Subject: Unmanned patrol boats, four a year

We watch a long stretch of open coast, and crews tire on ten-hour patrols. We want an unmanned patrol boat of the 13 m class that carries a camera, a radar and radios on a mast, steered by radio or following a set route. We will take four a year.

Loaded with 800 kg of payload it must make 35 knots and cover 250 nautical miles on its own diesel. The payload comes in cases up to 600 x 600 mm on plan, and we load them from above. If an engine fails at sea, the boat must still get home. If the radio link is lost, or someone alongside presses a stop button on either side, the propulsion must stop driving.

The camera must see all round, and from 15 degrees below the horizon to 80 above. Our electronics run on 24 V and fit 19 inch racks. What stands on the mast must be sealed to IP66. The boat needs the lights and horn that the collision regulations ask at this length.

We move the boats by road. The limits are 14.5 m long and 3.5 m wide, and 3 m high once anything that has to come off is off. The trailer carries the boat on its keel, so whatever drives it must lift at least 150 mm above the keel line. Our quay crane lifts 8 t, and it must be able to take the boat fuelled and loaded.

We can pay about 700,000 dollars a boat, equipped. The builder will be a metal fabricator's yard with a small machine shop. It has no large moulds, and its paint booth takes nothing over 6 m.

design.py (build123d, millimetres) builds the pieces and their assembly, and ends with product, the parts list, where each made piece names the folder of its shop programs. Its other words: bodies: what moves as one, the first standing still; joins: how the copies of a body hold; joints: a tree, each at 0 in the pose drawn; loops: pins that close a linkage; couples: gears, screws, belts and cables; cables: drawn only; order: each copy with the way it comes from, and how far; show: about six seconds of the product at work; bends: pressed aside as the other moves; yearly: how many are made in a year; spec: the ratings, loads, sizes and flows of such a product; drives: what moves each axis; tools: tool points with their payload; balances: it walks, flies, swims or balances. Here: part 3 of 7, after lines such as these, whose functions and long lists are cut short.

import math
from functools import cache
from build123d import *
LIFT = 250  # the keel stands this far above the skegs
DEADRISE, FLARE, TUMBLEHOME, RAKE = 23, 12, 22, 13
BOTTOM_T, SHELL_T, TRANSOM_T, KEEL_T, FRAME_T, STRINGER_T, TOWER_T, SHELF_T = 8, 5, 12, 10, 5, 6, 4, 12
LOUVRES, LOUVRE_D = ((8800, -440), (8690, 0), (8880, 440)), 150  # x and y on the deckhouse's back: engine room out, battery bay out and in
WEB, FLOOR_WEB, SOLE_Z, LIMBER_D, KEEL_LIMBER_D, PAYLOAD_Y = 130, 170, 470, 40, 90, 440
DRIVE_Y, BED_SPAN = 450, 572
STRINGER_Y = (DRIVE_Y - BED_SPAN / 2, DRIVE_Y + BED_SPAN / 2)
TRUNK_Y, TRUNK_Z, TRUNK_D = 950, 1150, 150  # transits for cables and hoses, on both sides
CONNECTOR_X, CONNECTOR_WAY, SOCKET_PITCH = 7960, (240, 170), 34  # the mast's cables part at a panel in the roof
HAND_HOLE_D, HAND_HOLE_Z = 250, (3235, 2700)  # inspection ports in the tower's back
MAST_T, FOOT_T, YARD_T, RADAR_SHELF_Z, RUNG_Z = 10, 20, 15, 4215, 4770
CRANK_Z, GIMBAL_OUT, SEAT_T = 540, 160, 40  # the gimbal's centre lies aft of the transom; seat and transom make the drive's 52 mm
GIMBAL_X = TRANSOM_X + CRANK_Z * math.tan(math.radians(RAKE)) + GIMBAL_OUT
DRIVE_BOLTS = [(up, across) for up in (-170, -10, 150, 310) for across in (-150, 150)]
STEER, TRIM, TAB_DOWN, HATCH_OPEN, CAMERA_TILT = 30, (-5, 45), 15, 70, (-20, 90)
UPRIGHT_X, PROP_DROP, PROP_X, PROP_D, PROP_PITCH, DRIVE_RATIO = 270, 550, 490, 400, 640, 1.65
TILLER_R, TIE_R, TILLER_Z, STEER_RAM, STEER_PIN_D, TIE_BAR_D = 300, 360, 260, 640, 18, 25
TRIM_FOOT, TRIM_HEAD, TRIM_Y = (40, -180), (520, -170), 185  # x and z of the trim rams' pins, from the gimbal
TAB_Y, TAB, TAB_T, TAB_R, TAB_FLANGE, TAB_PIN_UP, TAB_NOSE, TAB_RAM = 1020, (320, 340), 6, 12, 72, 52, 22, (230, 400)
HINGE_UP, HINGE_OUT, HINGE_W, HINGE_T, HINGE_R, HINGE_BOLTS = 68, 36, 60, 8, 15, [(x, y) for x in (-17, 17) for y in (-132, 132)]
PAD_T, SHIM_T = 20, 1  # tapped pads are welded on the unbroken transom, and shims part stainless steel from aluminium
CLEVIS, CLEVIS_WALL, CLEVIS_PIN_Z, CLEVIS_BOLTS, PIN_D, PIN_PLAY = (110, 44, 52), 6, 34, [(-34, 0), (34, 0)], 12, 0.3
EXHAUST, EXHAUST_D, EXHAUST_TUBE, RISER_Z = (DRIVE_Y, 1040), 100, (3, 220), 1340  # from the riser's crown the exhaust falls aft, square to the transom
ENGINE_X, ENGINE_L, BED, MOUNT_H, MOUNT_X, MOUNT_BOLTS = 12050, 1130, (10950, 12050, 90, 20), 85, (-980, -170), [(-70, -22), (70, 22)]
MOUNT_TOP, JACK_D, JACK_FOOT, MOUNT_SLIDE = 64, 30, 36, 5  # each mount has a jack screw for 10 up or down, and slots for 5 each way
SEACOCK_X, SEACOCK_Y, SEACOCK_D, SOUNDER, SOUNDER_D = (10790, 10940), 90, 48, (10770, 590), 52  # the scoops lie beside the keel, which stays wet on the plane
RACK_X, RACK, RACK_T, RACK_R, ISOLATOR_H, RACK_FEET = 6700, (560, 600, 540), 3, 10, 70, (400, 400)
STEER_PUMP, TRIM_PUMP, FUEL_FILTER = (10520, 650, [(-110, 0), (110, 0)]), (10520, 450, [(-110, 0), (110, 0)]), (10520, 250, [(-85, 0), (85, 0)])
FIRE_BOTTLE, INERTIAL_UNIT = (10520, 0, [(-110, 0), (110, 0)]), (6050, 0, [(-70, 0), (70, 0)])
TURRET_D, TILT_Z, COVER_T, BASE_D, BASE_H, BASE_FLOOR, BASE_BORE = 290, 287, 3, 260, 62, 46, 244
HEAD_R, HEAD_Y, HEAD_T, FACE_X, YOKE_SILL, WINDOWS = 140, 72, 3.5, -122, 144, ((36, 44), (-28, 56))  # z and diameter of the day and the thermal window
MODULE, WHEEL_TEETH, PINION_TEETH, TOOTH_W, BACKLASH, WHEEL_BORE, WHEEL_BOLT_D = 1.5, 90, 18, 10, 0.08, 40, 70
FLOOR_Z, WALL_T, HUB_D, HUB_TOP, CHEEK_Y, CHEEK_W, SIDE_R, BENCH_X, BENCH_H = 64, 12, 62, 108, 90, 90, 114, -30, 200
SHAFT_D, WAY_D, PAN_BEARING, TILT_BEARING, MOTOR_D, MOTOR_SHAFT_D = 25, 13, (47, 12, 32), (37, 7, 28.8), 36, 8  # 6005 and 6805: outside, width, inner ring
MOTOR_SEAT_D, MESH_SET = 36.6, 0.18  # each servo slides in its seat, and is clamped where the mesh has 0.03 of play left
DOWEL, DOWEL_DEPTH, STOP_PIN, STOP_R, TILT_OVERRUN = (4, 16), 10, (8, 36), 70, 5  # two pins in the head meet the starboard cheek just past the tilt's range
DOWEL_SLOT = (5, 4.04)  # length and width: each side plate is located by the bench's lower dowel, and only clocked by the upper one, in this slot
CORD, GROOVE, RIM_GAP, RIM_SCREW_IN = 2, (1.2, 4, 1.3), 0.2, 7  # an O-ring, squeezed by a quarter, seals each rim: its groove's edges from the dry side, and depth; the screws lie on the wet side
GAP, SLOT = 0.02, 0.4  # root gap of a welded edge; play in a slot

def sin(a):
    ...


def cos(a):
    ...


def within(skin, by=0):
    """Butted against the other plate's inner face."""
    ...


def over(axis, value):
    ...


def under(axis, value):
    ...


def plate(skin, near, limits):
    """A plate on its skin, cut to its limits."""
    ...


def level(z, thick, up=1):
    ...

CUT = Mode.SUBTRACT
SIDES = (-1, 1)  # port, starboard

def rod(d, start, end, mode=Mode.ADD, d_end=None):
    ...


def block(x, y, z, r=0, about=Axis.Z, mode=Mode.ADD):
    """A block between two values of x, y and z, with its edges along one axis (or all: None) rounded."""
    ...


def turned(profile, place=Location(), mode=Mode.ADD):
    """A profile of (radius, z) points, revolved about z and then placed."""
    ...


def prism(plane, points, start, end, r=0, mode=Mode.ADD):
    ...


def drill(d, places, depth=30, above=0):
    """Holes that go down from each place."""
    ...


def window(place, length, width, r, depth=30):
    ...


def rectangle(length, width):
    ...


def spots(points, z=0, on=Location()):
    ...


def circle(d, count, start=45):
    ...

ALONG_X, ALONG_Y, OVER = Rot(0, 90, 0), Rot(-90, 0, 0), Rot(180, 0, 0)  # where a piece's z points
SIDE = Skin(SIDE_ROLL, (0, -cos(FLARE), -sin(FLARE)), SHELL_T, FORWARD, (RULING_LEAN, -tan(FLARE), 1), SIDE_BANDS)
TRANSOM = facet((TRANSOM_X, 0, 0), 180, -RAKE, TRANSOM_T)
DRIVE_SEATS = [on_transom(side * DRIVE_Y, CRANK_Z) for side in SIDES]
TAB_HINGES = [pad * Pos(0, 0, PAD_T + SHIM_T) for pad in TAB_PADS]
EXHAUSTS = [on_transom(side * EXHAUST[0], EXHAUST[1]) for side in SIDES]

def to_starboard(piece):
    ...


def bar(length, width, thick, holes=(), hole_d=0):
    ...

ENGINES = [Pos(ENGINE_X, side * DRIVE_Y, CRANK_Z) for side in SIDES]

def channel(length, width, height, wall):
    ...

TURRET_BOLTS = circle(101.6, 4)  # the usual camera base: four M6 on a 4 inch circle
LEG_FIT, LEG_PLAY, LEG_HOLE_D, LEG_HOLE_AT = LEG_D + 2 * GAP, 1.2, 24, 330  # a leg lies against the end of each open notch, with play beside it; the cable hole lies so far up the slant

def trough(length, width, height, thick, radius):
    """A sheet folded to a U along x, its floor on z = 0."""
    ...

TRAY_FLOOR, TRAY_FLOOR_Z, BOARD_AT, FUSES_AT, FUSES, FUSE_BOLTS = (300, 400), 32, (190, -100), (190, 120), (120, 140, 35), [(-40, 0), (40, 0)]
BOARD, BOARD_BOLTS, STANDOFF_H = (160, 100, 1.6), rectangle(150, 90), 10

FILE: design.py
def make_tray_floor():
    with BuildPart() as part:
        block((GAP, TRAY_FLOOR[0]), (-TRAY_FLOOR[1] / 2, TRAY_FLOOR[1] / 2), (0, RACK_T))
        drill(4.2, spots(BOARD_BOLTS, RACK_T, Pos(*BOARD_AT, 0)))
        drill(4.5, spots(FUSE_BOLTS, RACK_T, Pos(*FUSES_AT, 0)))
    return part.part


def make_interlock_board():
    with BuildPart() as part:
        with BuildSketch():
            Rectangle(*BOARD[:2])
            with Locations(*BOARD_BOLTS):
                Circle(1.6, mode=CUT)
        extrude(amount=BOARD[2])
    return part.part


TAB_CLEVIS_X = TAB_RAM[0]
HINGE_SPAN = TAB[1] - 2 * TAB_T - 1


def tab_place(hinge):
    """On the pin, with the plate in line with the bottom: x aft, z up."""
    lean = math.degrees(math.asin(sin(RAKE) * cos(DEADRISE)))
    return hinge * Pos(0, 0, HINGE_OUT) * Rot(0, 0, 180) * Rot(0, -90 - lean, 0)


TABS = [tab_place(hinge) for hinge in TAB_HINGES]
TAB_CLEVISES = [tab * Pos(TAB_CLEVIS_X, 0, TAB_T + SHIM_T - TAB_PIN_UP) for tab in TABS]


def make_trim_tab():
    with BuildPart() as part:
        add(Pos(TAB[0] / 2 - TAB_NOSE, 0, -TAB_PIN_UP) * trough(*TAB, TAB_FLANGE, TAB_T, TAB_R))
        rod(PIN_D + PIN_PLAY, (0, -TAB[1], 0), (0, TAB[1], 0), CUT)
        drill(9, spots(CLEVIS_BOLTS, TAB_T - TAB_PIN_UP, Pos(TAB_CLEVIS_X, 0, 0)))
    return part.part


def make_tab_hinge():
    with BuildPart() as part:
        add(trough(HINGE_W, HINGE_SPAN, HINGE_OUT + 14, HINGE_T, HINGE_R))
        rod(PIN_D + PIN_PLAY, (0, -TAB[1], HINGE_OUT), (0, TAB[1], HINGE_OUT), CUT)
        drill(9, spots(HINGE_BOLTS, HINGE_T))
    return part.part


def make_hinge_shim():
    return bar(HINGE_W + 10, TAB[1] - 30, SHIM_T, HINGE_BOLTS, 9)


def make_clevis_shim():
    return bar(*CLEVIS[:2], SHIM_T, CLEVIS_BOLTS, 9)


PIN_HEAD, PIN_TAIL, CLIP, CLIP_PLAY = (18, 3), 5, (9, 18.5, 1.1), 0.3  # the groove takes a DIN 6799 clip 9
STEER_PIN_HEAD, STEER_CLIP = (24, 4), (12, 23, 1.3)  # DIN 6799 clip 12


def pin_end(d, grip, clip=CLIP):
    """Radius and z of a pin's grooved end, below what it grips."""
    r, groove, past = d / 2, -grip - CLIP_PLAY, -grip - CLIP_PLAY - clip[2] - 0.05
    return [(r, groove), (clip[0] / 2, groove), (clip[0] / 2, past), (r, past), (r, past - PIN_TAIL + 1), (r - 1, past - PIN_TAIL), (0, past - PIN_TAIL)]


def clevis_pin_profile(d=PIN_D, head=PIN_HEAD, clip=CLIP):
    return [(0, head[1]), (head[0] / 2, head[1]), (head[0] / 2, 0), (d / 2 - 0.04, 0), *pin_end(d - 0.08, CLEVIS[1], clip)]


def revolved(profile):
    with BuildPart() as part:
        with BuildSketch(Plane.XZ):
            with BuildLine():
                Polyline(*profile, close=True)
            make_face()
        revolve(axis=Axis.Z)
    return part.part


def make_clevis_pin():
    return revolved(clevis_pin_profile())


def make_steering_pin():
    return revolved(clevis_pin_profile(STEER_PIN_D, STEER_PIN_HEAD, STEER_CLIP))


def make_tab_pin():
    end = pin_end(PIN_D, TAB[1] / 2)
    return revolved([(r, -z) for r, z in end[::-1]] + end)


CLEVIS_MITRE = 30


def make_clevis():
    with BuildPart() as part:
        add(channel(*CLEVIS, CLEVIS_WALL))
        for side in SIDES:
            split(bisect_by=Plane((side * CLEVIS[0] / 2, 0, 0), z_dir=(side * cos(CLEVIS_MITRE), 0, sin(CLEVIS_MITRE))), keep=Keep.BOTTOM)
        rod(PIN_D, (0, -CLEVIS[1], CLEVIS_PIN_Z), (0, CLEVIS[1], CLEVIS_PIN_Z), CUT)
        drill(9, spots(CLEVIS_BOLTS, CLEVIS_WALL), CLEVIS_WALL)
    return part.part


LUG_T, LUG_R, LUG_BOSS, LUG_NECK, LUG_TOE = 20, 22, 35, 85, 120  # neck: aft of the pin, where the ram swings; toe: ahead of it, along the side
BALL_D, BALL_W, BALL_RING, BALL_SHOULDER_D = 31.75, 23, (35, 16.5), 31  # spherical plain bearing, ISO 12240-1 series K, 18 bore: ball, its width, the ring's diameter and width
BALL_SEAT, FORK_GAP, TILLER_BOSS = (BALL_RING[0] - 0.03, (LUG_T + BALL_RING[1]) / 2), BALL_W + 0.6, 54  # a fork leans 2 degrees on its ball, which takes up 20 of height between lug and tiller
STEER_ANCHORS = [Pos(GIMBAL_X - TILLER_R, side * (DRIVE_Y + STEER_RAM), CRANK_Z + TILLER_Z) for side in SIDES]

LUG = level(CRANK_Z + TILLER_Z + LUG_T / 2, LUG_T)


def ball_seat(places):
    """In a 20 plate, about its middle: the ring is pressed in from above, down to a shoulder."""
    for place in places:
        top = place * Pos(0, 0, LUG_T / 2)
        drill(BALL_SHOULDER_D, [top])
        drill(BALL_SEAT[0], [top], BALL_SEAT[1])
        lead_in(BALL_SEAT[0], top)


def make_ball_joint():
    """The ball stands out of its ring on both sides, and swivels in it."""
    with BuildPart() as part:
        Sphere(BALL_D / 2)
        Cylinder(BALL_D, BALL_W, mode=Mode.INTERSECT)
        Cylinder(BALL_RING[0] / 2, BALL_RING[1])
        Cylinder(STEER_PIN_D / 2, BALL_W, mode=CUT)
    return part.part


def make_steering_lug():
    """A level bracket from the outer knee to the side: the transom takes the ram's force in its own plane, and knee and side take the moment in theirs."""
    x, y, z = STEER_ANCHORS[0].position
    knee = -STRINGER_Y[1] - STRINGER_T / 2
    with BuildPart() as part:
        add(plate(LUG, (x, y, z), [within(TRANSOM), within(SIDE), over("x", x - LUG_TOE), under("y", knee)]))
        edge = [(x - 2 * LUG_TOE, y - 2 * WEB), (x - LUG_TOE, y - 2 * WEB + 20), (x - LUG_BOSS, y - 2 * LUG_BOSS), (x - LUG_BOSS, y + LUG_BOSS), (x + LUG_NECK - 25, y + LUG_BOSS),
                (x + LUG_NECK, y + 3 * LUG_BOSS), (x + LUG_NECK + 10, knee + 50), (x - 2 * LUG_TOE, knee + 50)]
        prism(Plane.XY, edge, z - LUG_T, z + LUG_T, 25, CUT)
        ball_seat(STEER_ANCHORS[:1])
    return part.part


# ---------------------------------------------------------------- camera turret
CENTRES = MODULE * (WHEEL_TEETH + PINION_TEETH) / 2
FLOOR_TOP, FLOOR_D = FLOOR_Z + WALL_T, TURRET_D - 2 * (COVER_T + RIM_GAP)
FLOOR_GROOVE, COVER_SCREW_Z = (FLOOR_TOP - GROOVE[1], FLOOR_TOP - GROOVE[0]), FLOOR_TOP - RIM_SCREW_IN
HEAD_RING_D, YOKE_RING_D = 225, 281
WHEEL_BOLTS, MOTOR_BOLTS, CHEEK_BOLTS = circle(WHEEL_BOLT_D, 3, 90), [(0, -25), (0, 25)], rectangle(60, 2 * CHEEK_Y + WALL_T)
ENCODER_WAY = (-38, 0)
RIM_SCREWS, BENCH_BOLTS, SENSOR_BOLTS = (50, 130, 230, 310), [(BENCH_X + MAST_T / 2, -85), (BENCH_X + MAST_T / 2, 85)], (-15, 15)
CHEEK_DOWELS, BENCH_DOWELS, KEY_WAY_D, LEAD_IN, LAP = rectangle(30, 2 * CHEEK_Y + WALL_T), [(BENCH_X + MAST_T / 2, z) for z in (-60, 60)], 12, 0.5, 8
MOTOR_SIDE_DOWELS, PLAIN_SIDE_DOWELS = BENCH_DOWELS, BENCH_DOWELS[::-1]  # reamed hole, then slot; the plain side's y points down
STOP_ANGLE = math.degrees(math.asin((CHEEK_W + STOP_PIN[0]) / 2 / STOP_R))  # from straight down, where a pin meets the cheek's edge
STOP_PINS = [(STOP_R * sin(angle), STOP_R * cos(angle)) for angle in (STOP_ANGLE + CAMERA_TILT[1] + TILT_OVERRUN, CAMERA_TILT[0] - TILT_OVERRUN - STOP_ANGLE)]
SENSOR_Z = (WINDOWS[0][0], WINDOWS[1][0], -80)  # day camera, thermal camera, gyro
PRESS, POST_SPIGOT_D, TRUNNION_SPIGOT_D, ENCODER_BORE, RIM_SEAT_R = 0.05, 30, 22, 31, 118
PAN_SEAT_D, TILT_SEAT_D, ENCODER_SEAT_D = PAN_BEARING[0] - 0.02, TILT_BEARING[0] - 0.02, ENCODER_BORE - 0.06  # N7 for the bearings; room for retaining compound under the encoder rings
STOP_SEAT_D = STOP_PIN[0] - 0.02  # reamed under size: only their press fit holds the stop pins
JOURNAL_D, TRUNNION_D, COLLAR_D = SHAFT_D + 0.01, SHAFT_D - 0.03, 28.4  # k5 on the post; the cheeks' bearings slide onto the trunnions, with retaining compound
PINION_DROP, PINION_HUB, SHAFT_FLAT = 29, (18, 6), 3.5


def radial(r, z, angle):
    return Rot(0, 0, angle) * Pos(r, 0, z) * ALONG_X


def blind(d, places, depth):
    """Tapped holes: the thread, and the core drill's run-out with its point."""
    core = d - PITCH[d]
    for place in places:
        turned([(0, 0), (d / 2, 0), (d / 2, -depth), (core / 2, -depth), (core / 2, -depth - d), (0, -depth - d - core * 0.3)], place, CUT)


def dowel_holes(places, depth=DOWEL_DEPTH):
    """Reamed, with the drill's point below."""
    r, core = DOWEL[0] / 2, (DOWEL[0] - 0.25) / 2
    for place in places:
        turned([(0, 0), (r, 0), (r, 0.5 - depth), (core, 0.5 - depth), (core, -depth), (0, -depth - core * 0.6)], place, CUT)


def lead_in(d, place):
    turned([(0, 0), (d / 2 + LEAD_IN, 0), (d / 2, -LEAD_IN), (0, -LEAD_IN)], place, CUT)


PITCH = {3: 0.5, 4: 0.7, 5: 0.8, 6: 1, 8: 1.25, 10: 1.5, 12: 1.75, 16: 2, 20: 2.5}
BASE_PROFILE = [(POST_SPIGOT_D / 2, 0), (BASE_D / 2, 0), (BASE_D / 2, BASE_H), (BASE_BORE / 2 + 0.5, BASE_H), (BASE_BORE / 2, BASE_H - 0.5), (BASE_BORE / 2, BASE_FLOOR),
                (POST_SPIGOT_D / 2 + 0.5, BASE_FLOOR), (POST_SPIGOT_D / 2, BASE_FLOOR - 0.5)]
POST_THREAD = (HUB_TOP - 1, HUB_TOP + 10)  # M25 x 1.5, for a KM5 nut
POST_PROFILE = [(WAY_D / 2, BASE_FLOOR - 20), (POST_SPIGOT_D / 2 - 0.5, BASE_FLOOR - 20), ((POST_SPIGOT_D + PRESS) / 2, BASE_FLOOR - 19), ((POST_SPIGOT_D + PRESS) / 2, BASE_FLOOR),
                (WHEEL_BORE / 2 - 0.02, BASE_FLOOR), (WHEEL_BORE / 2 - 0.02, BASE_FLOOR + TOOTH_W), (ENCODER_SEAT_D / 2, BASE_FLOOR + TOOTH_W), (ENCODER_SEAT_D / 2, FLOOR_Z), (JOURNAL_D / 2, FLOOR_Z),
                (JOURNAL_D / 2, POST_THREAD[0] - 3), (11.3, POST_THREAD[0] - 3), (11.3, POST_THREAD[0]), (SHAFT_D / 2, POST_THREAD[0]), (SHAFT_D / 2, POST_THREAD[1] - 1), (SHAFT_D / 2 - 1, POST_THREAD[1]), (WAY_D / 2, POST_THREAD[1])]
SEAT_R, SHOULDER_R = PAN_SEAT_D / 2, PAN_BEARING[0] / 2 - 2.5
FLOOR_PROFILE = [(SEAT_R + 0.5, FLOOR_Z), (FLOOR_D / 2, FLOOR_Z), (FLOOR_D / 2, FLOOR_TOP), (HUB_D / 2, FLOOR_TOP), (HUB_D / 2, HUB_TOP), (SEAT_R + 0.5, HUB_TOP), (SEAT_R, HUB_TOP - 0.5),
                 (SEAT_R, HUB_TOP - PAN_BEARING[1]), (SHOULDER_R, HUB_TOP - PAN_BEARING[1]), (SHOULDER_R, FLOOR_Z + PAN_BEARING[1]), (SEAT_R, FLOOR_Z + PAN_BEARING[1]), (SEAT_R, FLOOR_Z + 0.5)]
SPACER_Z, SPACER_BORE, SPACER_D, SPACER_COLLAR = (FLOOR_Z + PAN_BEARING[1], HUB_TOP - PAN_BEARING[1]), SHAFT_D + 0.2, PAN_BEARING[2] - 1, (2 * SHOULDER_R - 0.6, 4)
SPACER_L = SPACER_Z[1] - SPACER_Z[0]
SPACER_PROFILE = [(SPACER_BORE / 2, LEAD_IN), (SPACER_BORE / 2 + LEAD_IN, 0), (SPACER_D / 2, 0), (SPACER_D / 2, (SPACER_L - SPACER_COLLAR[1]) / 2), (SPACER_COLLAR[0] / 2, (SPACER_L - SPACER_COLLAR[1]) / 2),
                  (SPACER_COLLAR[0] / 2, (SPACER_L + SPACER_COLLAR[1]) / 2), (SPACER_D / 2, (SPACER_L + SPACER_COLLAR[1]) / 2), (SPACER_D / 2, SPACER_L), (SPACER_BORE / 2, SPACER_L)]
CHEEK_OUT, CHEEK_FOOT, BENCH_W = CHEEK_Y + WALL_T, FLOOR_TOP - TILT_Z, 2 * (HEAD_Y - WALL_T)
CHEEK_FOOT_HOLES = [Pos(x, CHEEK_FOOT, WALL_T / 2) * Rot(90, 0, 0) for x, _ in CHEEK_BOLTS[:2]]
CHEEK_DOWEL_HOLES = [Pos(x, CHEEK_FOOT, WALL_T / 2) * Rot(90, 0, 0) for x, _ in CHEEK_DOWELS[:2]]
BENCH_HOLES = [(z, y) for z in SENSOR_Z for y in SENSOR_BOLTS]
BENCH_EDGE_HOLES, BENCH_DOWEL_HOLES = ([Pos(z, side * BENCH_W / 2, MAST_T / 2) * Rot(-side * 90, 0, 0) for _, z in holes for side in SIDES] for holes in (BENCH_BOLTS, BENCH_DOWELS))
TRUNNION_PROFILE = [(WAY_D / 2, HEAD_Y - WALL_T), (TRUNNION_SPIGOT_D / 2 - 0.5, HEAD_Y - WALL_T), ((TRUNNION_SPIGOT_D + PRESS) / 2, HEAD_Y - WALL_T + 1), ((TRUNNION_SPIGOT_D + PRESS) / 2, HEAD_Y),
                    (COLLAR_D / 2, HEAD_Y), (COLLAR_D / 2, CHEEK_Y), (TRUNNION_D / 2, CHEEK_Y), (TRUNNION_D / 2, CHEEK_OUT + 7 - LEAD_IN), (TRUNNION_D / 2 - LEAD_IN, CHEEK_OUT + 7), (WAY_D / 2, CHEEK_OUT + 7)]


def make_turret_base():
    with BuildPart() as part:
        add(revolved(BASE_PROFILE))
        blind(6, [spot * OVER for spot in spots(TURRET_BOLTS)], 14)
        blind(4, spots(WHEEL_BOLTS, BASE_FLOOR), 13)
        drill(KEY_WAY_D, spots(CHEEK_BOLTS, BASE_FLOOR), BASE_FLOOR)  # for the cheeks' screws and their key; the flange shuts them
    return part.part


def make_pan_post():
    return revolved(POST_PROFILE)


def make_trunnion():
    return revolved(TRUNNION_PROFILE)


def make_bearing_spacer():
    """As long as the hub's shoulder, so that press and lock nut bear on the inner rings and not on the balls; its collar centres it in the hub."""
    return revolved(SPACER_PROFILE)


def rim_groove(r, start, end):
    turned([(r - GROOVE[2], start), (r + 1, start), (r + 1, end), (r - GROOVE[2], end)], mode=CUT)


def make_o_ring(bore):
    with BuildPart() as part:
        Torus((bore + CORD) / 2, CORD / 2)
    return part.part


def make_yoke_floor():
    with BuildPart() as part:
        add(revolved(FLOOR_PROFILE))
        rim_groove(FLOOR_D / 2, *FLOOR_GROOVE)
        motor = Pos(CENTRES, 0, FLOOR_TOP)
        drill(MOTOR_SEAT_D, [motor])
        drill(DOWEL[0], spots(CHEEK_DOWELS, FLOOR_TOP))
        drill(4, spots(MOTOR_BOLTS, on=motor))
        drill(5.5, spots([*CHEEK_BOLTS, ENCODER_WAY], FLOOR_TOP))
        blind(4, [radial(FLOOR_D / 2, COVER_SCREW_Z, angle) for angle in RIM_SCREWS], 10)
    return part.part


def make_cheek():
    """About the tilt axis: y up, z inward from its outer face."""
    with BuildPart() as part:
        with BuildSketch():
            Circle(CHEEK_W / 2)
            Rectangle(CHEEK_W, -CHEEK_FOOT, align=(Align.CENTER, Align.MAX))
        extrude(amount=WALL_T)
        drill(TILT_SEAT_D, [Pos(0, 0, WALL_T)], TILT_BEARING[1])
        drill(TILT_BEARING[0] - 4, [Pos(0, 0, WALL_T)])
        drill(4, spots(WHEEL_BOLTS, WALL_T))
        lead_in(TILT_SEAT_D, Pos(0, 0, WALL_T))
        blind(5, CHEEK_FOOT_HOLES, 11)
        dowel_holes(CHEEK_DOWEL_HOLES)
    return part.part


def head_side(with_motor):
    dowel_hole, dowel_slot = MOTOR_SIDE_DOWELS if with_motor else PLAIN_SIDE_DOWELS
    with BuildPart() as part:
        with BuildSketch():
            Circle(SIDE_R)
            Circle(TRUNNION_SPIGOT_D / 2, mode=CUT)
            with Locations(dowel_slot):
                SlotOverall(*DOWEL_SLOT, rotation=90, mode=CUT)
        extrude(amount=WALL_T)
        rim_groove(SIDE_R, *GROOVE[:2])
        lead_in(TRUNNION_SPIGOT_D, Pos(0, 0, WALL_T))
        drill(4.5, spots(BENCH_BOLTS, WALL_T))
        drill(DOWEL[0], spots([dowel_hole], WALL_T))
        blind(4, [radial(SIDE_R, RIM_SCREW_IN, angle) for angle in RIM_SCREWS], 10)
        if with_motor:
            drill(MOTOR_SEAT_D, [Pos(CENTRES, 0, WALL_T)])
            drill(4, spots(MOTOR_BOLTS, WALL_T, Pos(CENTRES, 0, 0)))
        else:
            drill(STOP_SEAT_D, spots(STOP_PINS, WALL_T))
    return part.part


def make_head_motor_side():
    return head_side(True)


def make_head_plain_side():
    return head_side(False)


def make_optical_bench():
    """x up, y across the head, z forward."""
    with BuildPart() as part:
        add(bar(BENCH_H, BENCH_W, MAST_T, BENCH_HOLES, 4.5))
        drill(12, spots([(z, 0) for z in SENSOR_Z[:2]], MAST_T))
        blind(4, BENCH_EDGE_HOLES, 10)
        dowel_holes(BENCH_DOWEL_HOLES)
    return part.part


def gear(teeth, bore):
    pitch = MODULE * teeth / 2
    base, tip, foot = pitch * cos(20), pitch + MODULE, pitch - 1.25 * MODULE
    involute = lambda r: math.degrees(math.sqrt(max(r, base) ** 2 - base ** 2) / base - math.acos(base / max(r, base)))
    half = lambda r: 90 / teeth - math.degrees(BACKLASH / 2 / pitch) + involute(pitch) - involute(r)
    start = max(base, foot)
    with BuildPart() as part:
        with BuildSketch():
            edges = []
            for k in range(teeth):
                at = lambda r, side, k=k: (r * cos(360 * k / teeth + side * half(r)), r * sin(360 * k / teeth + side * half(r)))
                for side in SIDES:
                    edges.append(Edge.make_three_point_arc(*(at(r, side) for r in (start, (2 * start + tip) / 3 + 0.3, tip))))
                    if start > foot:
                        edges.append(Edge.make_line(at(foot, side), at(start, side)))
                edges += [Edge.make_line(at(tip, -1), at(tip, 1)), Edge.make_line(at(foot, 1), at(foot, -1, k + 1))]
            add(Face(Wire(edges)))
            Circle(bore / 2, mode=CUT)
        extrude(amount=TOOTH_W)
    return part.part


def make_gear_wheel():
    with BuildPart() as part:
        add(gear(WHEEL_TEETH, WHEEL_BORE))
        for spot in spots(WHEEL_BOLTS, TOOTH_W):
            turned([(0, 0), (4.5, 0), (2.25, -2.25), (2.25, -TOOTH_W), (0, -TOOTH_W)], spot, CUT)
    return part.part


SET_SCREW = radial(PINION_HUB[0] / 2, TOOTH_W + PINION_HUB[1] / 2, 0)


def make_pinion():
    with BuildPart() as part:
        add(gear(PINION_TEETH, MOTOR_SHAFT_D))
        with BuildSketch(Plane.XY.offset(TOOTH_W)):
            Circle(PINION_HUB[0] / 2)
            Circle(MOTOR_SHAFT_D / 2, mode=CUT)
        extrude(amount=PINION_HUB[1])
        drill(3, [SET_SCREW], PINION_HUB[0] / 2, 1)
    return part.part


def make_yoke_cover():
    """The forward half; the after half is the same piece. Water runs off the sill under the ball, and each half has a tongue that laps half of the seam."""

    def shape(inset):
        with BuildPart() as body:
            r = TURRET_D / 2 - inset
            with BuildSketch(Plane.XZ):
                with BuildLine():
                    Polyline((0, TILT_Z + r), (0, FLOOR_Z - inset), (r, FLOOR_Z - inset), (r, TILT_Z))
                    RadiusArc((r, TILT_Z), (0, TILT_Z + r), -r)
                make_face()
            revolve(axis=Axis.Z)
            slot = HEAD_Y + 3 + inset
            block((-TURRET_D, TURRET_D), (-slot, slot), (TILT_Z - YOKE_SILL - inset, 2 * TILT_Z), mode=CUT)
        return body.part

    def band(start, end, x):
        with BuildPart() as strip:
            add(shape(start))
            add(shape(end), mode=CUT)
            block(x, (0.2, TURRET_D), (FLOOR_TOP + 2, 2 * TILT_Z), mode=Mode.INTERSECT)
        return strip.part

    with BuildPart() as part:
        add(shape(0))
        add(shape(COVER_T), mode=CUT)
        split(bisect_by=Plane.YZ.offset(-0.2), keep=Keep.BOTTOM)
        add(band(COVER_T / 2, 2 * COVER_T, (-LAP, -0.4)))
        add(band(COVER_T + 0.5, 2 * COVER_T, (-0.4, LAP)))
        rod(2 * (SIDE_R - 10), (0, -CHEEK_Y + 5, TILT_Z), (0, CHEEK_Y - 5, TILT_Z), CUT)
        drill(4.5, [radial(TURRET_D / 2, COVER_SCREW_Z, angle) for angle in RIM_SCREWS], 10, 1)
    return part.part


def head_shell(side):
    """Half of the ball, about the tilt axis; the forward half has the flat face with the windows."""
    with BuildPart() as part:
        with BuildSketch():
            Circle(HEAD_R)
            with BuildSketch(mode=CUT):
                Circle(HEAD_R - HEAD_T)
                Rectangle(2 * HEAD_R, 2 * (HEAD_Y - WALL_T), mode=Mode.INTERSECT)
            with Locations((SIDE_R + RIM_GAP, 0)):
                Rectangle(HEAD_R, 2 * HEAD_Y, align=(Align.MIN, Align.CENTER), mode=Mode.INTERSECT)
        revolve(axis=Axis.Y)
        if side < 0:
            block((-HEAD_R, FACE_X), (-HEAD_R, HEAD_R), (-HEAD_R, HEAD_R), mode=CUT)
            with BuildPart():
                rod(2 * math.sqrt((HEAD_R - 1) ** 2 - FACE_X ** 2), (FACE_X, 0, 0), (FACE_X + 5, 0, 0))
            for z, d in WINDOWS:
                rod(d - 6, (FACE_X, 0, z), (FACE_X + 6, 0, z), CUT)
                rod(d + 0.4, (FACE_X, 0, z), (FACE_X + 2.5, 0, z), CUT)
        split(bisect_by=Plane.YZ.offset(side * 0.2), keep=Keep.TOP if side > 0 else Keep.BOTTOM)
        if side < 0:  # a tongue laps the seam
            for outer, x in ((HEAD_R - 1, (-LAP, -0.4)), (HEAD_R - HEAD_T - 0.5, (-0.4, LAP))):
                with BuildPart():
                    Sphere(outer)
                    Sphere(HEAD_R - 2 * HEAD_T, mode=CUT)
                    block(x, (WALL_T + 0.5 - HEAD_Y, HEAD_Y - WALL_T - 0.5), (-HEAD_R, HEAD_R), mode=Mode.INTERSECT)
        seats = [ALONG_Y * radial(RIM_SEAT_R, k * (HEAD_Y - WALL_T + RIM_SCREW_IN), angle) for angle in RIM_SCREWS for k in SIDES]
        drill(4.5, seats, 6)
        drill(8, seats, 0, 20)
    return part.part


def make_head_front():
    return head_shell(-1)


def make_head_back():
    return head_shell(1)


# ---------------------------------------------------------------- standard parts
HEADS = {"ISO4762": {3: (5.5, 3), 4: (7, 4), 5: (8.5, 5), 6: (10, 6), 8: (13, 8), 12: (18, 12), 16: (24, 16)}, "ISO7380": {4: (7.6, 2.2), 6: (10.5, 3.3), 8: (14, 4.4)}, "ISO10642": {4: (9, 2.5)},
         "ISO4017": {8: (13, 5.3), 12: (18, 7.5), 16: (24, 10)}}
NUTS = {8: (13, 9.2), 12: (18, 14.4), 16: (24, 19.6), 20: (30, 24)}
WASHERS = {12: (13, 24, 2.5), 16: (17, 30, 3), 20: (21, 37, 3)}


@cache
def make_screw(standard, d, length):
    across, high = HEADS[standard][d]
    if standard == "ISO4017":
        with BuildPart() as part:
            rod(d, (0, 0, -length), (0, 0, 0))
            prism(Plane.XY, circle(across / cos(30), 6, 0), 0, high)
        return part.part
    head = {"ISO4762": [(d / 2, 0), (across / 2, 0), (across / 2, high), (0, high)], "ISO7380": [(d / 2, 0), (across / 2, 0), (across * 0.44, high * 0.5), (across * 0.22, high), (0, high)],
            "ISO10642": [(d / 2, -high), (across / 2, 0), (0, 0)]}[standard]
    with BuildPart() as part:
        turned([(0, -length), (d / 2, -length), *head])
        prism(Plane.XY, circle(0.75 * d, 6), head[-1][1] - high / 2, head[-1][1], mode=CUT)
    return part.part


@cache
def make_nut(d):
    with BuildPart() as part:
        prism(Plane.XY, circle(NUTS[d][0] / cos(30), 6, 0), 0, NUTS[d][1] * 0.75)
        rod(NUTS[d][0] * 0.9, (0, 0, 0), (0, 0, NUTS[d][1]))
        drill(d, [Pos(0, 0, NUTS[d][1])])
    return part.part


def make_ring(bore, outside, width):
    return revolved([(bore / 2, 0), (outside / 2, 0), (outside / 2, width), (bore / 2, width)])


def make_stud(d, length):
    return revolved([(0, 0), (d / 2, 0), (d / 2, -length), (0, -length)])


def make_clip(clip=CLIP):
    with BuildPart() as part:
        add(make_ring(*clip))
        prism(Plane.XY, [(x * clip[0], y * clip[0]) for x, y in ((0, -0.42), (1.3, -0.77), (1.3, 0.77), (0, 0.42))], 0, clip[2], mode=CUT)
    return part.part


def make_dowel(d, length):
    return revolved([(0, 0), (0.4 * d, 0), (d / 2, 0.1 * d), (d / 2, length - 0.1 * d), (0.4 * d, length), (0, length)])


def make_skin_fitting(d, flange, length, bore=0, proud=4):
    """A mushroom head outside, a threaded neck through the plate."""
    return revolved([(bore / 2, proud), (flange / 2 - 3, proud), (flange / 2, 0), (d / 2, 0), (d / 2, -length), (bore / 2, -length)])


def make_sea_inlet():
    """Its scoop faces forward."""
    with BuildPart() as part:
        add(make_skin_fitting(SEACOCK_D, 85, 40))
        prism(Plane.XZ, [(-36, 0), (110, 0), (110, 3), (0, 30), (-36, 30)], -32, 32)
        block((-45, 16), (-26, 26), (4, 22), mode=CUT)
        drill(36, [Pos(0, 0, 10)], 50)
    return part.part


def make_louvre():
    with BuildPart() as part:
        add(make_skin_fitting(LOUVRE_D, LOUVRE_D + 40, 70, LOUVRE_D - 10, 8))
        for k in range(-2, 3):
            half = math.sqrt((LOUVRE_D / 2 - 2) ** 2 - (24 * abs(k) + 6) ** 2)
            prism(Plane.XZ, [(24 * k + x, z) for x, z in ((-6, -22), (-3, -22), (6, 6), (3, 6))], -half, half)
    return part.part


def make_connector_panel():
    with BuildPart() as part:
        add(make_box(CONNECTOR_WAY[0] + 50, CONNECTOR_WAY[1] + 50, BASE_T))
        for x, y in MAST_SOCKETS:
            rod(22, (x, y, -SOCKET_OUT), (x, y, SOCKET_OUT))
    return part.part


MAST_SOCKETS, SOCKET_OUT = [((i - 2.5) * SOCKET_PITCH, (j - 1.5) * SOCKET_PITCH) for i in range(6) for j in range(4)], 35


def make_back_nut(d):
    with BuildPart() as part:
        prism(Plane.XY, circle(d * 1.25 + 8, 6), 0, 8)
        drill(d, [Pos(0, 0, 8)])
    return part.part


def make_grommet():
    return revolved([(9.5, 2), (15, 2), (15, 0), (LEG_HOLE_D / 2 + 0.15, 0), (LEG_HOLE_D / 2 + 0.15, -7), (9.5, -7)])


def make_inspection_ring():
    r = HAND_HOLE_D / 2
    return revolved([(r - 15, 2), (r - 7.7, 2), (r - 7.7, 5), (r + 17, 5), (r + 20, 0), (r - 0.2, 0), (r - 0.2, -18), (r - 15, -18)])


def make_inspection_lid():
    r = HAND_HOLE_D / 2
    with BuildPart() as part:
        turned([(0, -12), (r - 15, -12), (r - 15, 2), (r - 8, 2), (r - 8, 5), (0, 5)])
        for side in SIDES:
            block((-40, 40), sorted((side * 8, side * 40)), (-8, 6), 12, mode=CUT)
    return part.part


def make_transit():
    return revolved([(TRUNK_D / 2 - 8, 8), (TRUNK_D / 2 + 20, 8), (TRUNK_D / 2 + 20, 0), (TRUNK_D / 2 - 0.2, 0), (TRUNK_D / 2 - 0.2, -20), (TRUNK_D / 2 - 8, -20)])


# ---------------------------------------------------------------- rams and actuators
# barrel, rod, length when shut, stroke, eye's bore, forked
TRIM_RAM, STEERING_RAM, TAB_ACTUATOR, HATCH_ACTUATOR = (58, 22, 460, 165, 20.1, False), (56, 20, 485, 310, STEER_PIN_D, True), (50, 20, 415, 75, PIN_D, False), (56, 24, 845, 430, PIN_D, False)
RAM_NOSE, PISTON, EYE_W, BUSH_T = 70, 20, 30, 1.5


def ram_eye(ram, way):
    *_, bore, forked = ram
    half, r = (CLEVIS[1] / 2, LUG_R) if forked else (EYE_W / 2, bore / 2 + 8)
    rod(2 * r, (0, -half, 0), (0, half, 0))
    block(sorted((0, way * 54)), (-half, half), (-r + 3, r - 3))
    if forked:
        block((-45, 45), (-FORK_GAP / 2, FORK_GAP / 2), (-r, r), mode=CUT)
    rod(bore + 2 * BUSH_T, (0, -half, 0), (0, half, 0), CUT)


@cache
def make_barrel(ram):
    d, rod_d, shut, stroke, *_ = ram
    with BuildPart() as part:
        ram_eye(ram, 1)
        rod(d, (52, 0, 0), (shut - 56, 0, 0))
        start = shut - RAM_NOSE - stroke - PISTON
        rod(d - 12, (start, 0, 0), (shut - RAM_NOSE, 0, 0), CUT)
        rod(rod_d + 0.1, (start, 0, 0), (shut, 0, 0), CUT)
    return part.part


@cache
def make_ram_rod(ram):
    d, rod_d, _, stroke, *_ = ram
    with BuildPart() as part:
        ram_eye(ram, -1)
        rod(rod_d, (-50, 0, 0), (-RAM_NOSE - stroke, 0, 0))
        rod(d - 12.1, (-RAM_NOSE - stroke, 0, 0), (-RAM_NOSE - stroke - PISTON, 0, 0))
    return part.part


def make_tie_bar():
    """Keeps the two legs parallel, and lets either ram steer both."""
    with BuildPart() as part:
        for x, way in ((0, 1), (2 * DRIVE_Y, -1)):
            with Locations((x, 0, 0)):
                ram_eye(STEERING_RAM, way)
        rod(TIE_BAR_D, (50, 0, 0), (2 * DRIVE_Y - 50, 0, 0))
    return part.part


def ram_places(foot, head, axis):
    """Where barrel and rod lie, between two pins along axis."""
    way = (head - foot).normalized()
    return [Plane(end, way, way.cross(axis)).location for end in (foot, head)]


def towards(place, way=(0, 0, 1)):
    return (place * Pos(way)).position - place.position


# ---------------------------------------------------------------- sterndrive, about the gimbal's centre
GIMBALS = [Pos(GIMBAL_X, side * DRIVE_Y, CRANK_Z) for side in SIDES]
GIMBAL_SEAT = GIMBALS[0].inverse() * DRIVE_SEATS[0]
RING, RING_Z, RING_BAR, BELL_X, DRIVE_SHAFT_D, DRIVE_BEARING = 150, 205, 38, 130, 35, (72, 17)  # 30207 taper roller bearings
STUDS = [(z, side * 86) for z in (-120, -45, 30) for side in SIDES]
SPLINE_D, YOKE_END = 33, ENGINE_X - 90 - GIMBAL_X
JOINT_MOUTH = 80  # half angle of the joint's open side, which clears the yoke shaft at full trim and full lock
INPUT_BEARINGS = [Pos(x, 0, 0) * ALONG_X for x in (155, 190)]
UPRIGHT_BEARINGS = [Pos(UPRIGHT_X, 0, z) for z in (62.2, -79.2, -217)]
PROP_BEARINGS = [Pos(x, 0, -PROP_DROP) * ALONG_X for x in (205, 440)]
PROP_SEAL = Pos(464, 0, -PROP_DROP) * ALONG_X
PINION_BEARING, PINION_SEAT = (50, 30), Pos(UPRIGHT_X, 0, 58 - PROP_DROP)  # needle bearing, close over the lower pinion
HOSE_WAYS, SHIFT_WAY, SHIFT_CABLE_D, GIMBAL_FLANGE = [(-70, -85), (-70, 85)], (-70, -45), 9, 28
SHIFT_BORE = (45, -95, 190)  # y, z and the end of the shift cable's way through the bell housing into the leg; it lies under the joint, where trimming up opens the gap
SHIFT_SPIGOT, SHIFT_FOLDS, SHIFT_FOLD, SHIFT_NECK, SHIFT_WALL, SHIFT_BAND = (22, 15), 9, (7.5, 7, 14), 10, 1.5, (8, 0.8)  # spigot: diameter and length; fold: pitch, inner and outer radius
SHIFT_SEAT = GIMBAL_SEAT * Pos(*SHIFT_WAY, GIMBAL_FLANGE)
SHIFT_TIP = SHIFT_SPIGOT[1] + (SHIFT_FOLDS + 0.5) * SHIFT_FOLD[0] + SHIFT_NECK
PROP_HUB, TRIM_PIN_END = 140, TRIM_Y + EYE_W / 2 + 0.3


def trim_pin(x, z):
    for d, half in ((34, TRIM_Y - EYE_W / 2 - 0.3), (20, TRIM_PIN_END), (16, TRIM_PIN_END + 25)):
        rod(d, (x, -half, z), (x, half, z))


def make_gimbal_housing():
    with BuildPart() as part:
        prism(Plane.XY, [(42, -45), (42, 45), (-150, 150), (-150, -150)], RING_Z + 0.3, 325, 30)
        prism(Plane.XZ, [(-230, -245), (32, -245), (32, -RING_Z - 0.3), (-90, -RING_Z - 0.3), (-190, -120)], -40, 40, 12)
        split(bisect_by=Plane(GIMBAL_SEAT).offset(5))
        prism(Plane(GIMBAL_SEAT), [(-255, -120), (-190, -178), (350, -178), (350, 178), (-190, 178), (-255, 120)], 0, GIMBAL_FLANGE, 45)
        rod(110, (-215, 0, 0), (-95, 0, 0))
        rod(50, (-216, 0, 0), (-94, 0, 0), CUT)
        rod(DRIVE_BEARING[0], (-112, 0, 0), (-94, 0, 0), CUT)
        prism(Plane.XY, [(30, -32), (30, 32), (0, 36), (-140, 114), (-140, -114), (0, -36)], TILLER_Z - 14, TILLER_Z + 14, mode=CUT)
        rod(36.1, (0, 0, RING_Z), (0, 0, 312), CUT)
        rod(26.1, (0, 0, -250), (0, 0, -RING_Z), CUT)
        drill(12, [spot * OVER for spot in spots(DRIVE_BOLTS, on=GIMBAL_SEAT)], 23)
        drill(24, spots(HOSE_WAYS, GIMBAL_FLANGE, GIMBAL_SEAT))  # ways for the trim hoses
        rod(SHIFT_SPIGOT[0], SHIFT_SEAT.position, (SHIFT_SEAT * Pos(0, 0, SHIFT_SPIGOT[1])).position)
        drill(SHIFT_CABLE_D + 3, [SHIFT_SEAT], GIMBAL_FLANGE + 1, SHIFT_SPIGOT[1])
    return part.part


def make_shift_bellows():
    """It keeps the sea out, and lets the shift cable follow trim and steering."""
    (d, length), (pitch, small, large) = SHIFT_SPIGOT, SHIFT_FOLD
    folds = [(large if k % 2 else small, length + k * pitch / 2) for k in range(1, 2 * SHIFT_FOLDS + 1)]
    inside = [(d / 2, 0), (d / 2, length), *folds, (SHIFT_CABLE_D / 2, SHIFT_TIP - SHIFT_NECK), (SHIFT_CABLE_D / 2, SHIFT_TIP)]
    with BuildPart() as part:
        turned(inside + [(r + SHIFT_WALL, z) for r, z in inside[::-1]])
        for r, end in ((d / 2 + SHIFT_WALL, length - 2), (SHIFT_CABLE_D / 2 + SHIFT_WALL, SHIFT_TIP - 1)):
            turned([(r, end - SHIFT_BAND[0]), (r + SHIFT_BAND[1], end - SHIFT_BAND[0]), (r + SHIFT_BAND[1], end), (r, end)])
    return part.part


def shift_bore():
    y, z, end = SHIFT_BORE
    rod(SHIFT_CABLE_D + 1, (0, y, z), (end, y, z), CUT)


def make_hose_seal():
    with BuildPart() as part:
        rod(24, (0, 0, 0), (0, 0, 12))
        drill(10, spots([(-5.5, 0), (5.5, 0)], 12))
    return part.part


def make_gimbal_ring():
    with BuildPart() as part:
        block((-30, 30), (-RING, RING), (-RING_Z, RING_Z), 120, Axis.X)
        block((-31, 31), (-RING + RING_BAR, RING - RING_BAR), (-RING_Z + 40, RING_Z - 40), 85, Axis.X, CUT)
        block((0, TRIM_FOOT[0] + 20), (-100, 100), (TRIM_FOOT[1] - 20, TRIM_FOOT[1] + 14))
        trim_pin(*TRIM_FOOT)
        rod(36, (0, 0, RING_Z - 5), (0, 0, 310))
        rod(26, (0, 0, -244), (0, 0, 5 - RING_Z))
        rod(26.1, (0, -RING - 1, 0), (0, RING + 1, 0), CUT)
    return part.part


def make_tiller():
    with BuildPart() as part:
        with BuildSketch():
            with Locations((-TIE_R / 2, 0)):
                SlotCenterToCenter(TIE_R, 2 * LUG_R)
            Circle(26)
            Circle(18, mode=CUT)
            with Locations((-TILLER_R, 0), (-TIE_R, 0)):
                Circle(TILLER_BOSS / 2)
        extrude(amount=LUG_T / 2, both=True)
        ball_seat(spots([(-TILLER_R, 0), (-TIE_R, 0)]))
    return part.part


def drive_flange(x0, x1):
    prism(Plane.YZ, [(-105, -150), (105, -150), (105, 45), (45, 95), (-45, 95), (-105, 45)], x0, x1, 25)


def make_bell_housing():
    inside = RING - RING_BAR - 0.3
    with BuildPart() as part:
        block((45, BELL_X - 10), (-100, 100), (-115, 82), 80, Axis.X)
        drive_flange(BELL_X - 20, BELL_X)
        for side in SIDES:
            rod(70, (0, side * 90, 0), (0, side * inside, 0))
            block((0, 115), sorted((side * 90, side * 105)), (-35, 35))
            rod(26, (0, side * inside, 0), (0, side * (RING + 1), 0))  # hinge pin
            rod(44, (0, side * (RING + 0.3), 0), (0, side * (RING + 8), 0))  # trim sender and limit switch
        rod(112, (40, 0, 0), (BELL_X + 1, 0, 0), CUT)
        turned([(0, 45), (79, 45), (56, 72), (0, 72)], ALONG_X, CUT)  # mouth, with room for the folds of the bellows
        shift_bore()
        rod(2 * SHIFT_CABLE_D, (45, *SHIFT_BORE[:2]), (65, *SHIFT_BORE[:2]), CUT, SHIFT_CABLE_D + 1)
        for z, y in STUDS:
            rod(12, (BELL_X - 1, y, z), (BELL_X + 38, y, z))
    return part.part


def make_bellows():
    folds = [(55, -112), (55, -92)] + [(62 + k + 10 * (k % 2), -80 + 12 * k) for k in range(11)] + [(72, 49.5)]
    return revolved(folds + [(r + 3, x) for r, x in folds[::-1]])

def drive_room():
    """The oil room of the leg, and the seats of its bearings and seals."""
    rod(44, (BELL_X - 1, 0, 0), (UPRIGHT_X, 0, 0), CUT)
    rod(108, (212, 0, 0), (UPRIGHT_X, 0, 0), CUT)
    rod(108, (UPRIGHT_X, 0, -62.2), (UPRIGHT_X, 0, 62.2), CUT)
    rod(44, (UPRIGHT_X, 0, -PROP_DROP), (UPRIGHT_X, 0, 95), CUT)
    rod(66, (UPRIGHT_X, 0, -PROP_DROP), (UPRIGHT_X, 0, 56 - PROP_DROP), CUT)
    rod(108, (222, 0, -PROP_DROP), (330, 0, -PROP_DROP), CUT)
    rod(46, (190, 0, -PROP_DROP), (PROP_X, 0, -PROP_DROP), CUT)
    drill(DRIVE_BEARING[0], INPUT_BEARINGS + UPRIGHT_BEARINGS + PROP_BEARINGS, 0, DRIVE_BEARING[1])
    drill(55, [PROP_SEAL], 0, 16)
    drill(PINION_BEARING[0], [PINION_SEAT], 0, PINION_BEARING[1])


def make_upper_gearcase():
    with BuildPart() as part:
        for z, x0, x1, width in ((150, 255, 420, 110), (88, 150, 450, 132), (-100, 150, 470, 132), (-150, 150, 570, 124), (-210, 150, 600, 110), (-308, 150, 600, 84)):
            with BuildSketch(Plane.XY.offset(z)):
                with Locations(((x0 + x1) / 2, 0)):
                    RectangleRounded(x1 - x0, width, 34)
        loft(ruled=True)
        drive_flange(BELL_X, BELL_X + 20)
        block((BELL_X + 10, 200), (-60, 60), (-140, 80))
        trim_pin(*TRIM_HEAD)
        drill(13, [Pos(BELL_X + 20, y, z) * ALONG_X for z, y in STUDS], 20)
        shift_bore()
        drive_room()
    return part.part


def make_lower_gearcase():
    with BuildPart() as part:
        for z, x0, x1, thick in ((-308, 150, 470, 76), (-500, 130, 450, 70)):
            with BuildSketch(Plane.XY.offset(z)):
                with Locations(((x0 + x1) / 2, 0)):
                    Ellipse((x1 - x0) / 2, thick / 2)
        loft()
        prism(Plane.XY, [(140, -30), (330, -125), (660, -125), (660, 125), (330, 125), (140, 30)], -320, -308, 25)  # anti-ventilation plate
        turned([(0, 90), (22, 100), (45, 135), (62, 185), (70, 240), (70, 380), (58, PROP_X - 6), (0, PROP_X - 6)], Pos(0, 0, -PROP_DROP) * ALONG_X)
        prism(Plane.XZ, [(150, -PROP_DROP), (440, -PROP_DROP), (460, -LIFT - CRANK_Z), (350, -LIFT - CRANK_Z)], -7, 7)  # skeg
        drive_room()
    return part.part


def make_yoke_shaft():
    with BuildPart() as part:
        Sphere(40)
        rod(DRIVE_SHAFT_D, (0, 0, 0), (YOKE_END + 135, 0, 0))
        prism(Plane.YZ, circle(SPLINE_D, 6), YOKE_END, YOKE_END + 136)
    return part.part


def make_input_shaft():
    r = DRIVE_SHAFT_D / 2 - 0.03
    with BuildPart() as part:
        Sphere(52)
        turned([(0, 30), (r, 30), (r, 207.2), (21, 207.2), (21, 214), (49, 214), (49, UPRIGHT_X - 50), (31, UPRIGHT_X - 32), (0, UPRIGHT_X - 32)], ALONG_X)
        rod(42, (140, 0, 0), (154.8, 0, 0))
        Sphere(40.1, mode=CUT)
        turned([(0, 0), (66 * sin(JOINT_MOUTH), -66 * cos(JOINT_MOUTH)), (66, -66), (0, -66)], ALONG_X, CUT)
    return part.part


def make_clutch_gear():
    return revolved([(DRIVE_SHAFT_D / 2, 32), (31, 32), (49, 50), (49, 56), (24, 56), (24, 62), (DRIVE_SHAFT_D / 2, 62)])


def make_upright_shaft():
    r, small = DRIVE_SHAFT_D / 2 - 0.03, 1 / DRIVE_RATIO
    return revolved([(0, 90), (r, 90), (r, 31.8), (26, 31.8), (26, -31.8), (r, -31.8), (r, 54 - PROP_DROP), (50 * small - 1, 54 - PROP_DROP), (50 * small - 1, 50 - PROP_DROP), (33 * small - 1, 33 - PROP_DROP), (0, 33 - PROP_DROP)])


def make_propeller_shaft():
    r, small, end = DRIVE_SHAFT_D / 2 - 0.03, 1 / DRIVE_RATIO, PROP_X + PROP_HUB
    with BuildPart() as part:
        turned([(0, 195), (r, 195), (r, 222.2), (22, 222.2), (22, 230), (49, 230), (49, UPRIGHT_X - 50 * small), (32, UPRIGHT_X - 33 * small), (r, UPRIGHT_X - 33 * small),
                (r, 425), (22, 425), (22, 439.8), (r, 439.8), (r, PROP_X), (10, PROP_X), (10, end + 30), (0, end + 30)])
        prism(Plane.XY, circle(SPLINE_D, 6, 0), PROP_X, end - 1)  # spline
    return part.part


@cache
def make_port_propeller():
    sections = []
    for r, chord, thick, skew in ((40, 100, 18, 0), (90, 150, 12, 0), (140, 175, 8, 6), (180, 130, 5, 18), (PROP_D / 2 - 3, 45, 3, 30)):
        angle = math.degrees(math.atan2(PROP_PITCH, 2 * math.pi * r))
        point = lambda u, v: (r, v * sin(angle) - (skew + u) * cos(angle), PROP_HUB / 2 + (skew + u) * sin(angle) + v * cos(angle))
        sections.append(Wire([Edge.make_three_point_arc(point(-k * chord / 2, 0), point(0, k * thick / 2), point(k * chord / 2, 0)) for k in SIDES]))
    with BuildPart() as part:
        turned([(0, 0), (56, 0), (56, PROP_HUB - 20), (46, PROP_HUB), (0, PROP_HUB)], Rot(0, 0, 45))
        with PolarLocations(0, 4):
            add(Solid.make_loft(sections))
        prism(Plane.XY, circle(SPLINE_D + 0.06, 6, 0), 0, PROP_HUB, mode=CUT)
    return part.part


def make_starboard_propeller():
    return to_starboard(make_port_propeller())


# ---------------------------------------------------------------- engine, from the flywheel housing's face
FOOT_Z = SOLE_Z + BED[3] + MOUNT_H - CRANK_Z
HOSE_END, HOSE_L, HOSE_LAP = 100, 290, 50  # the hose ends so far inside the transom
ELBOW = ENGINES[0].inverse() * EXHAUSTS[0] * Pos(0, 0, HOSE_LAP - HOSE_END - HOSE_L)  # mouth of the riser, z down the exhaust


def make_engine_block():
    with BuildPart() as part:
        block((-1050, -100), (-170, 170), (-90, 330), 30, Axis.X)
        block((-1030, -200), (-130, 130), (-205, -80), 30, Axis.X)  # sump
        block((-1020, -240), (-125, 125), (320, 440), 15)  # head
        rod(400, (-120, 0, 0), (0, 0, 0))
        prism(Plane.YZ, [(-100, -105), (100, -105), (300, 130), (260, 290), (-160, 290)], -ENGINE_L, -1045, 60)  # belt guard
        for x in MOUNT_X:
            block((x - 40, x + 40), (-BED_SPAN / 2 - 35, BED_SPAN / 2 + 35), (FOOT_Z, FOOT_Z + 25), 20)
        for spot in spots([(x, side * BED_SPAN / 2) for x in MOUNT_X for side in SIDES], FOOT_Z + 12):
            window(spot, 17 + 2 * MOUNT_SLIDE, 17, 8, 14)
        block((-880, -290), (110, 320), (235, 430), 30, Axis.X)  # charge cooler
        block((-900, -260), (-240, -110), (325, 415), 35, Axis.X)  # exhaust manifold
        rod(150, (-880, -235, 220), (-300, -235, 220))  # heat exchanger
        rod(110, (-520, -205, 80), (-260, -205, 80))  # starter
        rod(130, (-1050, 195, 170), (-900, 195, 170))  # alternator
        rod(200, (-130, -190, 420), (-130, -60, 420))  # turbine
        rod(70, (-290, -175, 370), (-150, -175, 370))
        rod(170, (-130, 60, 420), (-130, 130, 420))  # compressor
        rod(84, (-130, -70, 420), (-130, 70, 420))
        rod(140, (-130, 125, 420), (-130, 300, 420))  # air filter
        bend = (ELBOW * Pos(0, 0, -190)).position  # the riser; cooling water joins the gas on its way down
        riser = [(-130, -125, 480), (-130, -125, RISER_Z - CRANK_Z), (bend.X, 0, RISER_Z - CRANK_Z), bend, ELBOW.position]
        for start, end in zip(riser, riser[1:]):
            rod(EXHAUST_D, start, end)
        with Locations(*riser[1:-1]):
            Sphere(EXHAUST_D / 2 + 6)
        drill(EXHAUST_D - 10, [ELBOW], 100)
        rod(80.1, (-1110, 0, 0), (-90, 0, 0), CUT)
        rod(180, (-1115, 0, 0), (-1060, 0, 0), CUT)
        rod(350, (-100, 0, 0), (-20, 0, 0), CUT)
        rod(110, (-30, 0, 0), (1, 0, 0), CUT)
    return part.part


def make_crankshaft():
    with BuildPart() as part:
        turned([(0, -1110), (85, -1110), (85, -1060.2), (40, -1060.2), (40, -99.8), (165, -99.8), (165, -55), (50, -55), (50, 40), (0, 40)], ALONG_X)
        prism(Plane.YZ, circle(SPLINE_D, 6), -90, 41, mode=CUT)
    return part.part


def make_rocker_cover():
    with BuildPart() as part:
        block((-1000, -250), (-105, 105), (440, 530), 30, Axis.X)
        for y in (-50, 0, 50):
            block((-940, -380), (y - 10, y + 10), (525, 538), 9)
        rod(60, (-310, 0, 525), (-310, 0, 555))
    return part.part


def make_box(length, width, height, r=12):
    with BuildPart() as part:
        block((-length / 2, length / 2), (-width / 2, width / 2), (0, height), r)
    return part.part


def make_coolant_tank():
    with BuildPart() as part:
        block((-90, 90), (-60, 60), (0, 130), 30, None)
        rod(55, (0, 0, 125), (0, 0, 155))
    return part.part


def make_exhaust_flap():
    """Lifted by the gas; it falls shut against a following sea."""
    with BuildPart() as part:
        add(make_ring(EXHAUST_D, EXHAUST_D + 14, 40))
        add(Pos(-EXHAUST_D / 2 - 2, 0, 37) * Rot(0, -65, 0) * Pos(EXHAUST_D / 2 + 2, 0, 0) * Solid.make_cylinder(EXHAUST_D / 2 + 5, 4))
    return part.part


def make_engine_mount():
    with BuildPart() as part:
        block((-90, 90), (-42, 42), (0, 8), 12)
        turned([(0, 8), (42, 8), (42, 45), (30, MOUNT_TOP), (0, MOUNT_TOP)])
        for spot in spots(MOUNT_BOLTS, 8):
            window(spot, 13, 13 + 2 * MOUNT_SLIDE, 6)
        drill(JACK_D, [Pos(0, 0, MOUNT_TOP)], MOUNT_TOP - JACK_FOOT + 12)
    return part.part


def make_mount_jack():
    """Screwed up or down until the engine lines up with the gimbal bearing; the engine's bolt then locks it to the foot."""
    with BuildPart() as part:
        rod(JACK_D, (0, 0, JACK_FOOT), (0, 0, MOUNT_H))
        prism(Plane.XY, circle(58, 6), MOUNT_H - 10, MOUNT_H)
        drill(16, [Pos(0, 0, MOUNT_H)], 35)
    return part.part


# ---------------------------------------------------------------- units below deck
BASE_T, POLE_X, POLE_D, POLE_H, SWITCH_OUT, DUCT_X = 6, 200, 18, 20, 45, -120
POLE_CLAMP, SWITCH_END, SWITCH_COIL, BOOT_WALL, BOOT_GRIP, BOOT_SLEEVE = (36, 44), 59, (23, 22, 25), 3, 0.5, 14  # coil: x, diameter and height; the boot is 2 to 5% under size across clamp and coil
TWIN_Y, STANDBY_CABLE_D, CONTROL_LEAD_D = 11, 10, 4  # each pole takes two cables, side by side


def unit_base(holes, width):
    block((holes[0][0] - 15, holes[1][0] + 15), (-width / 2, width / 2), (0, BASE_T), 10)
    drill(9, spots(holes, BASE_T))


def make_pump(unit, height):
    """A motor on a valve block, beside its oil tank."""
    with BuildPart() as part:
        unit_base(unit[2], 130)
        block((-90, 90), (-60, 60), (BASE_T, 90), 8)
        rod(100, (-38, 0, 90), (-38, 0, height))
        block((18, 88), (-55, 55), (90, height - 40), 15)
        rod(36, (53, 0, height - 40), (53, 0, height - 20))
    return part.part


def make_fuel_filter():
    with BuildPart() as part:
        unit_base(FUEL_FILTER[2], 110)
        turned([(0, BASE_T), (40, BASE_T), (54, 90), (54, 290), (62, 290), (62, 340), (12, 350), (12, 380), (0, 380)])
    return part.part


def make_fire_bottle():
    with BuildPart() as part:
        unit_base(FIRE_BOTTLE[2], 180)
        turned([(0, BASE_T), (85, BASE_T), (85, 420), (70, 465), (40, 495), (18, 505), (18, 570), (0, 570)])
    return part.part
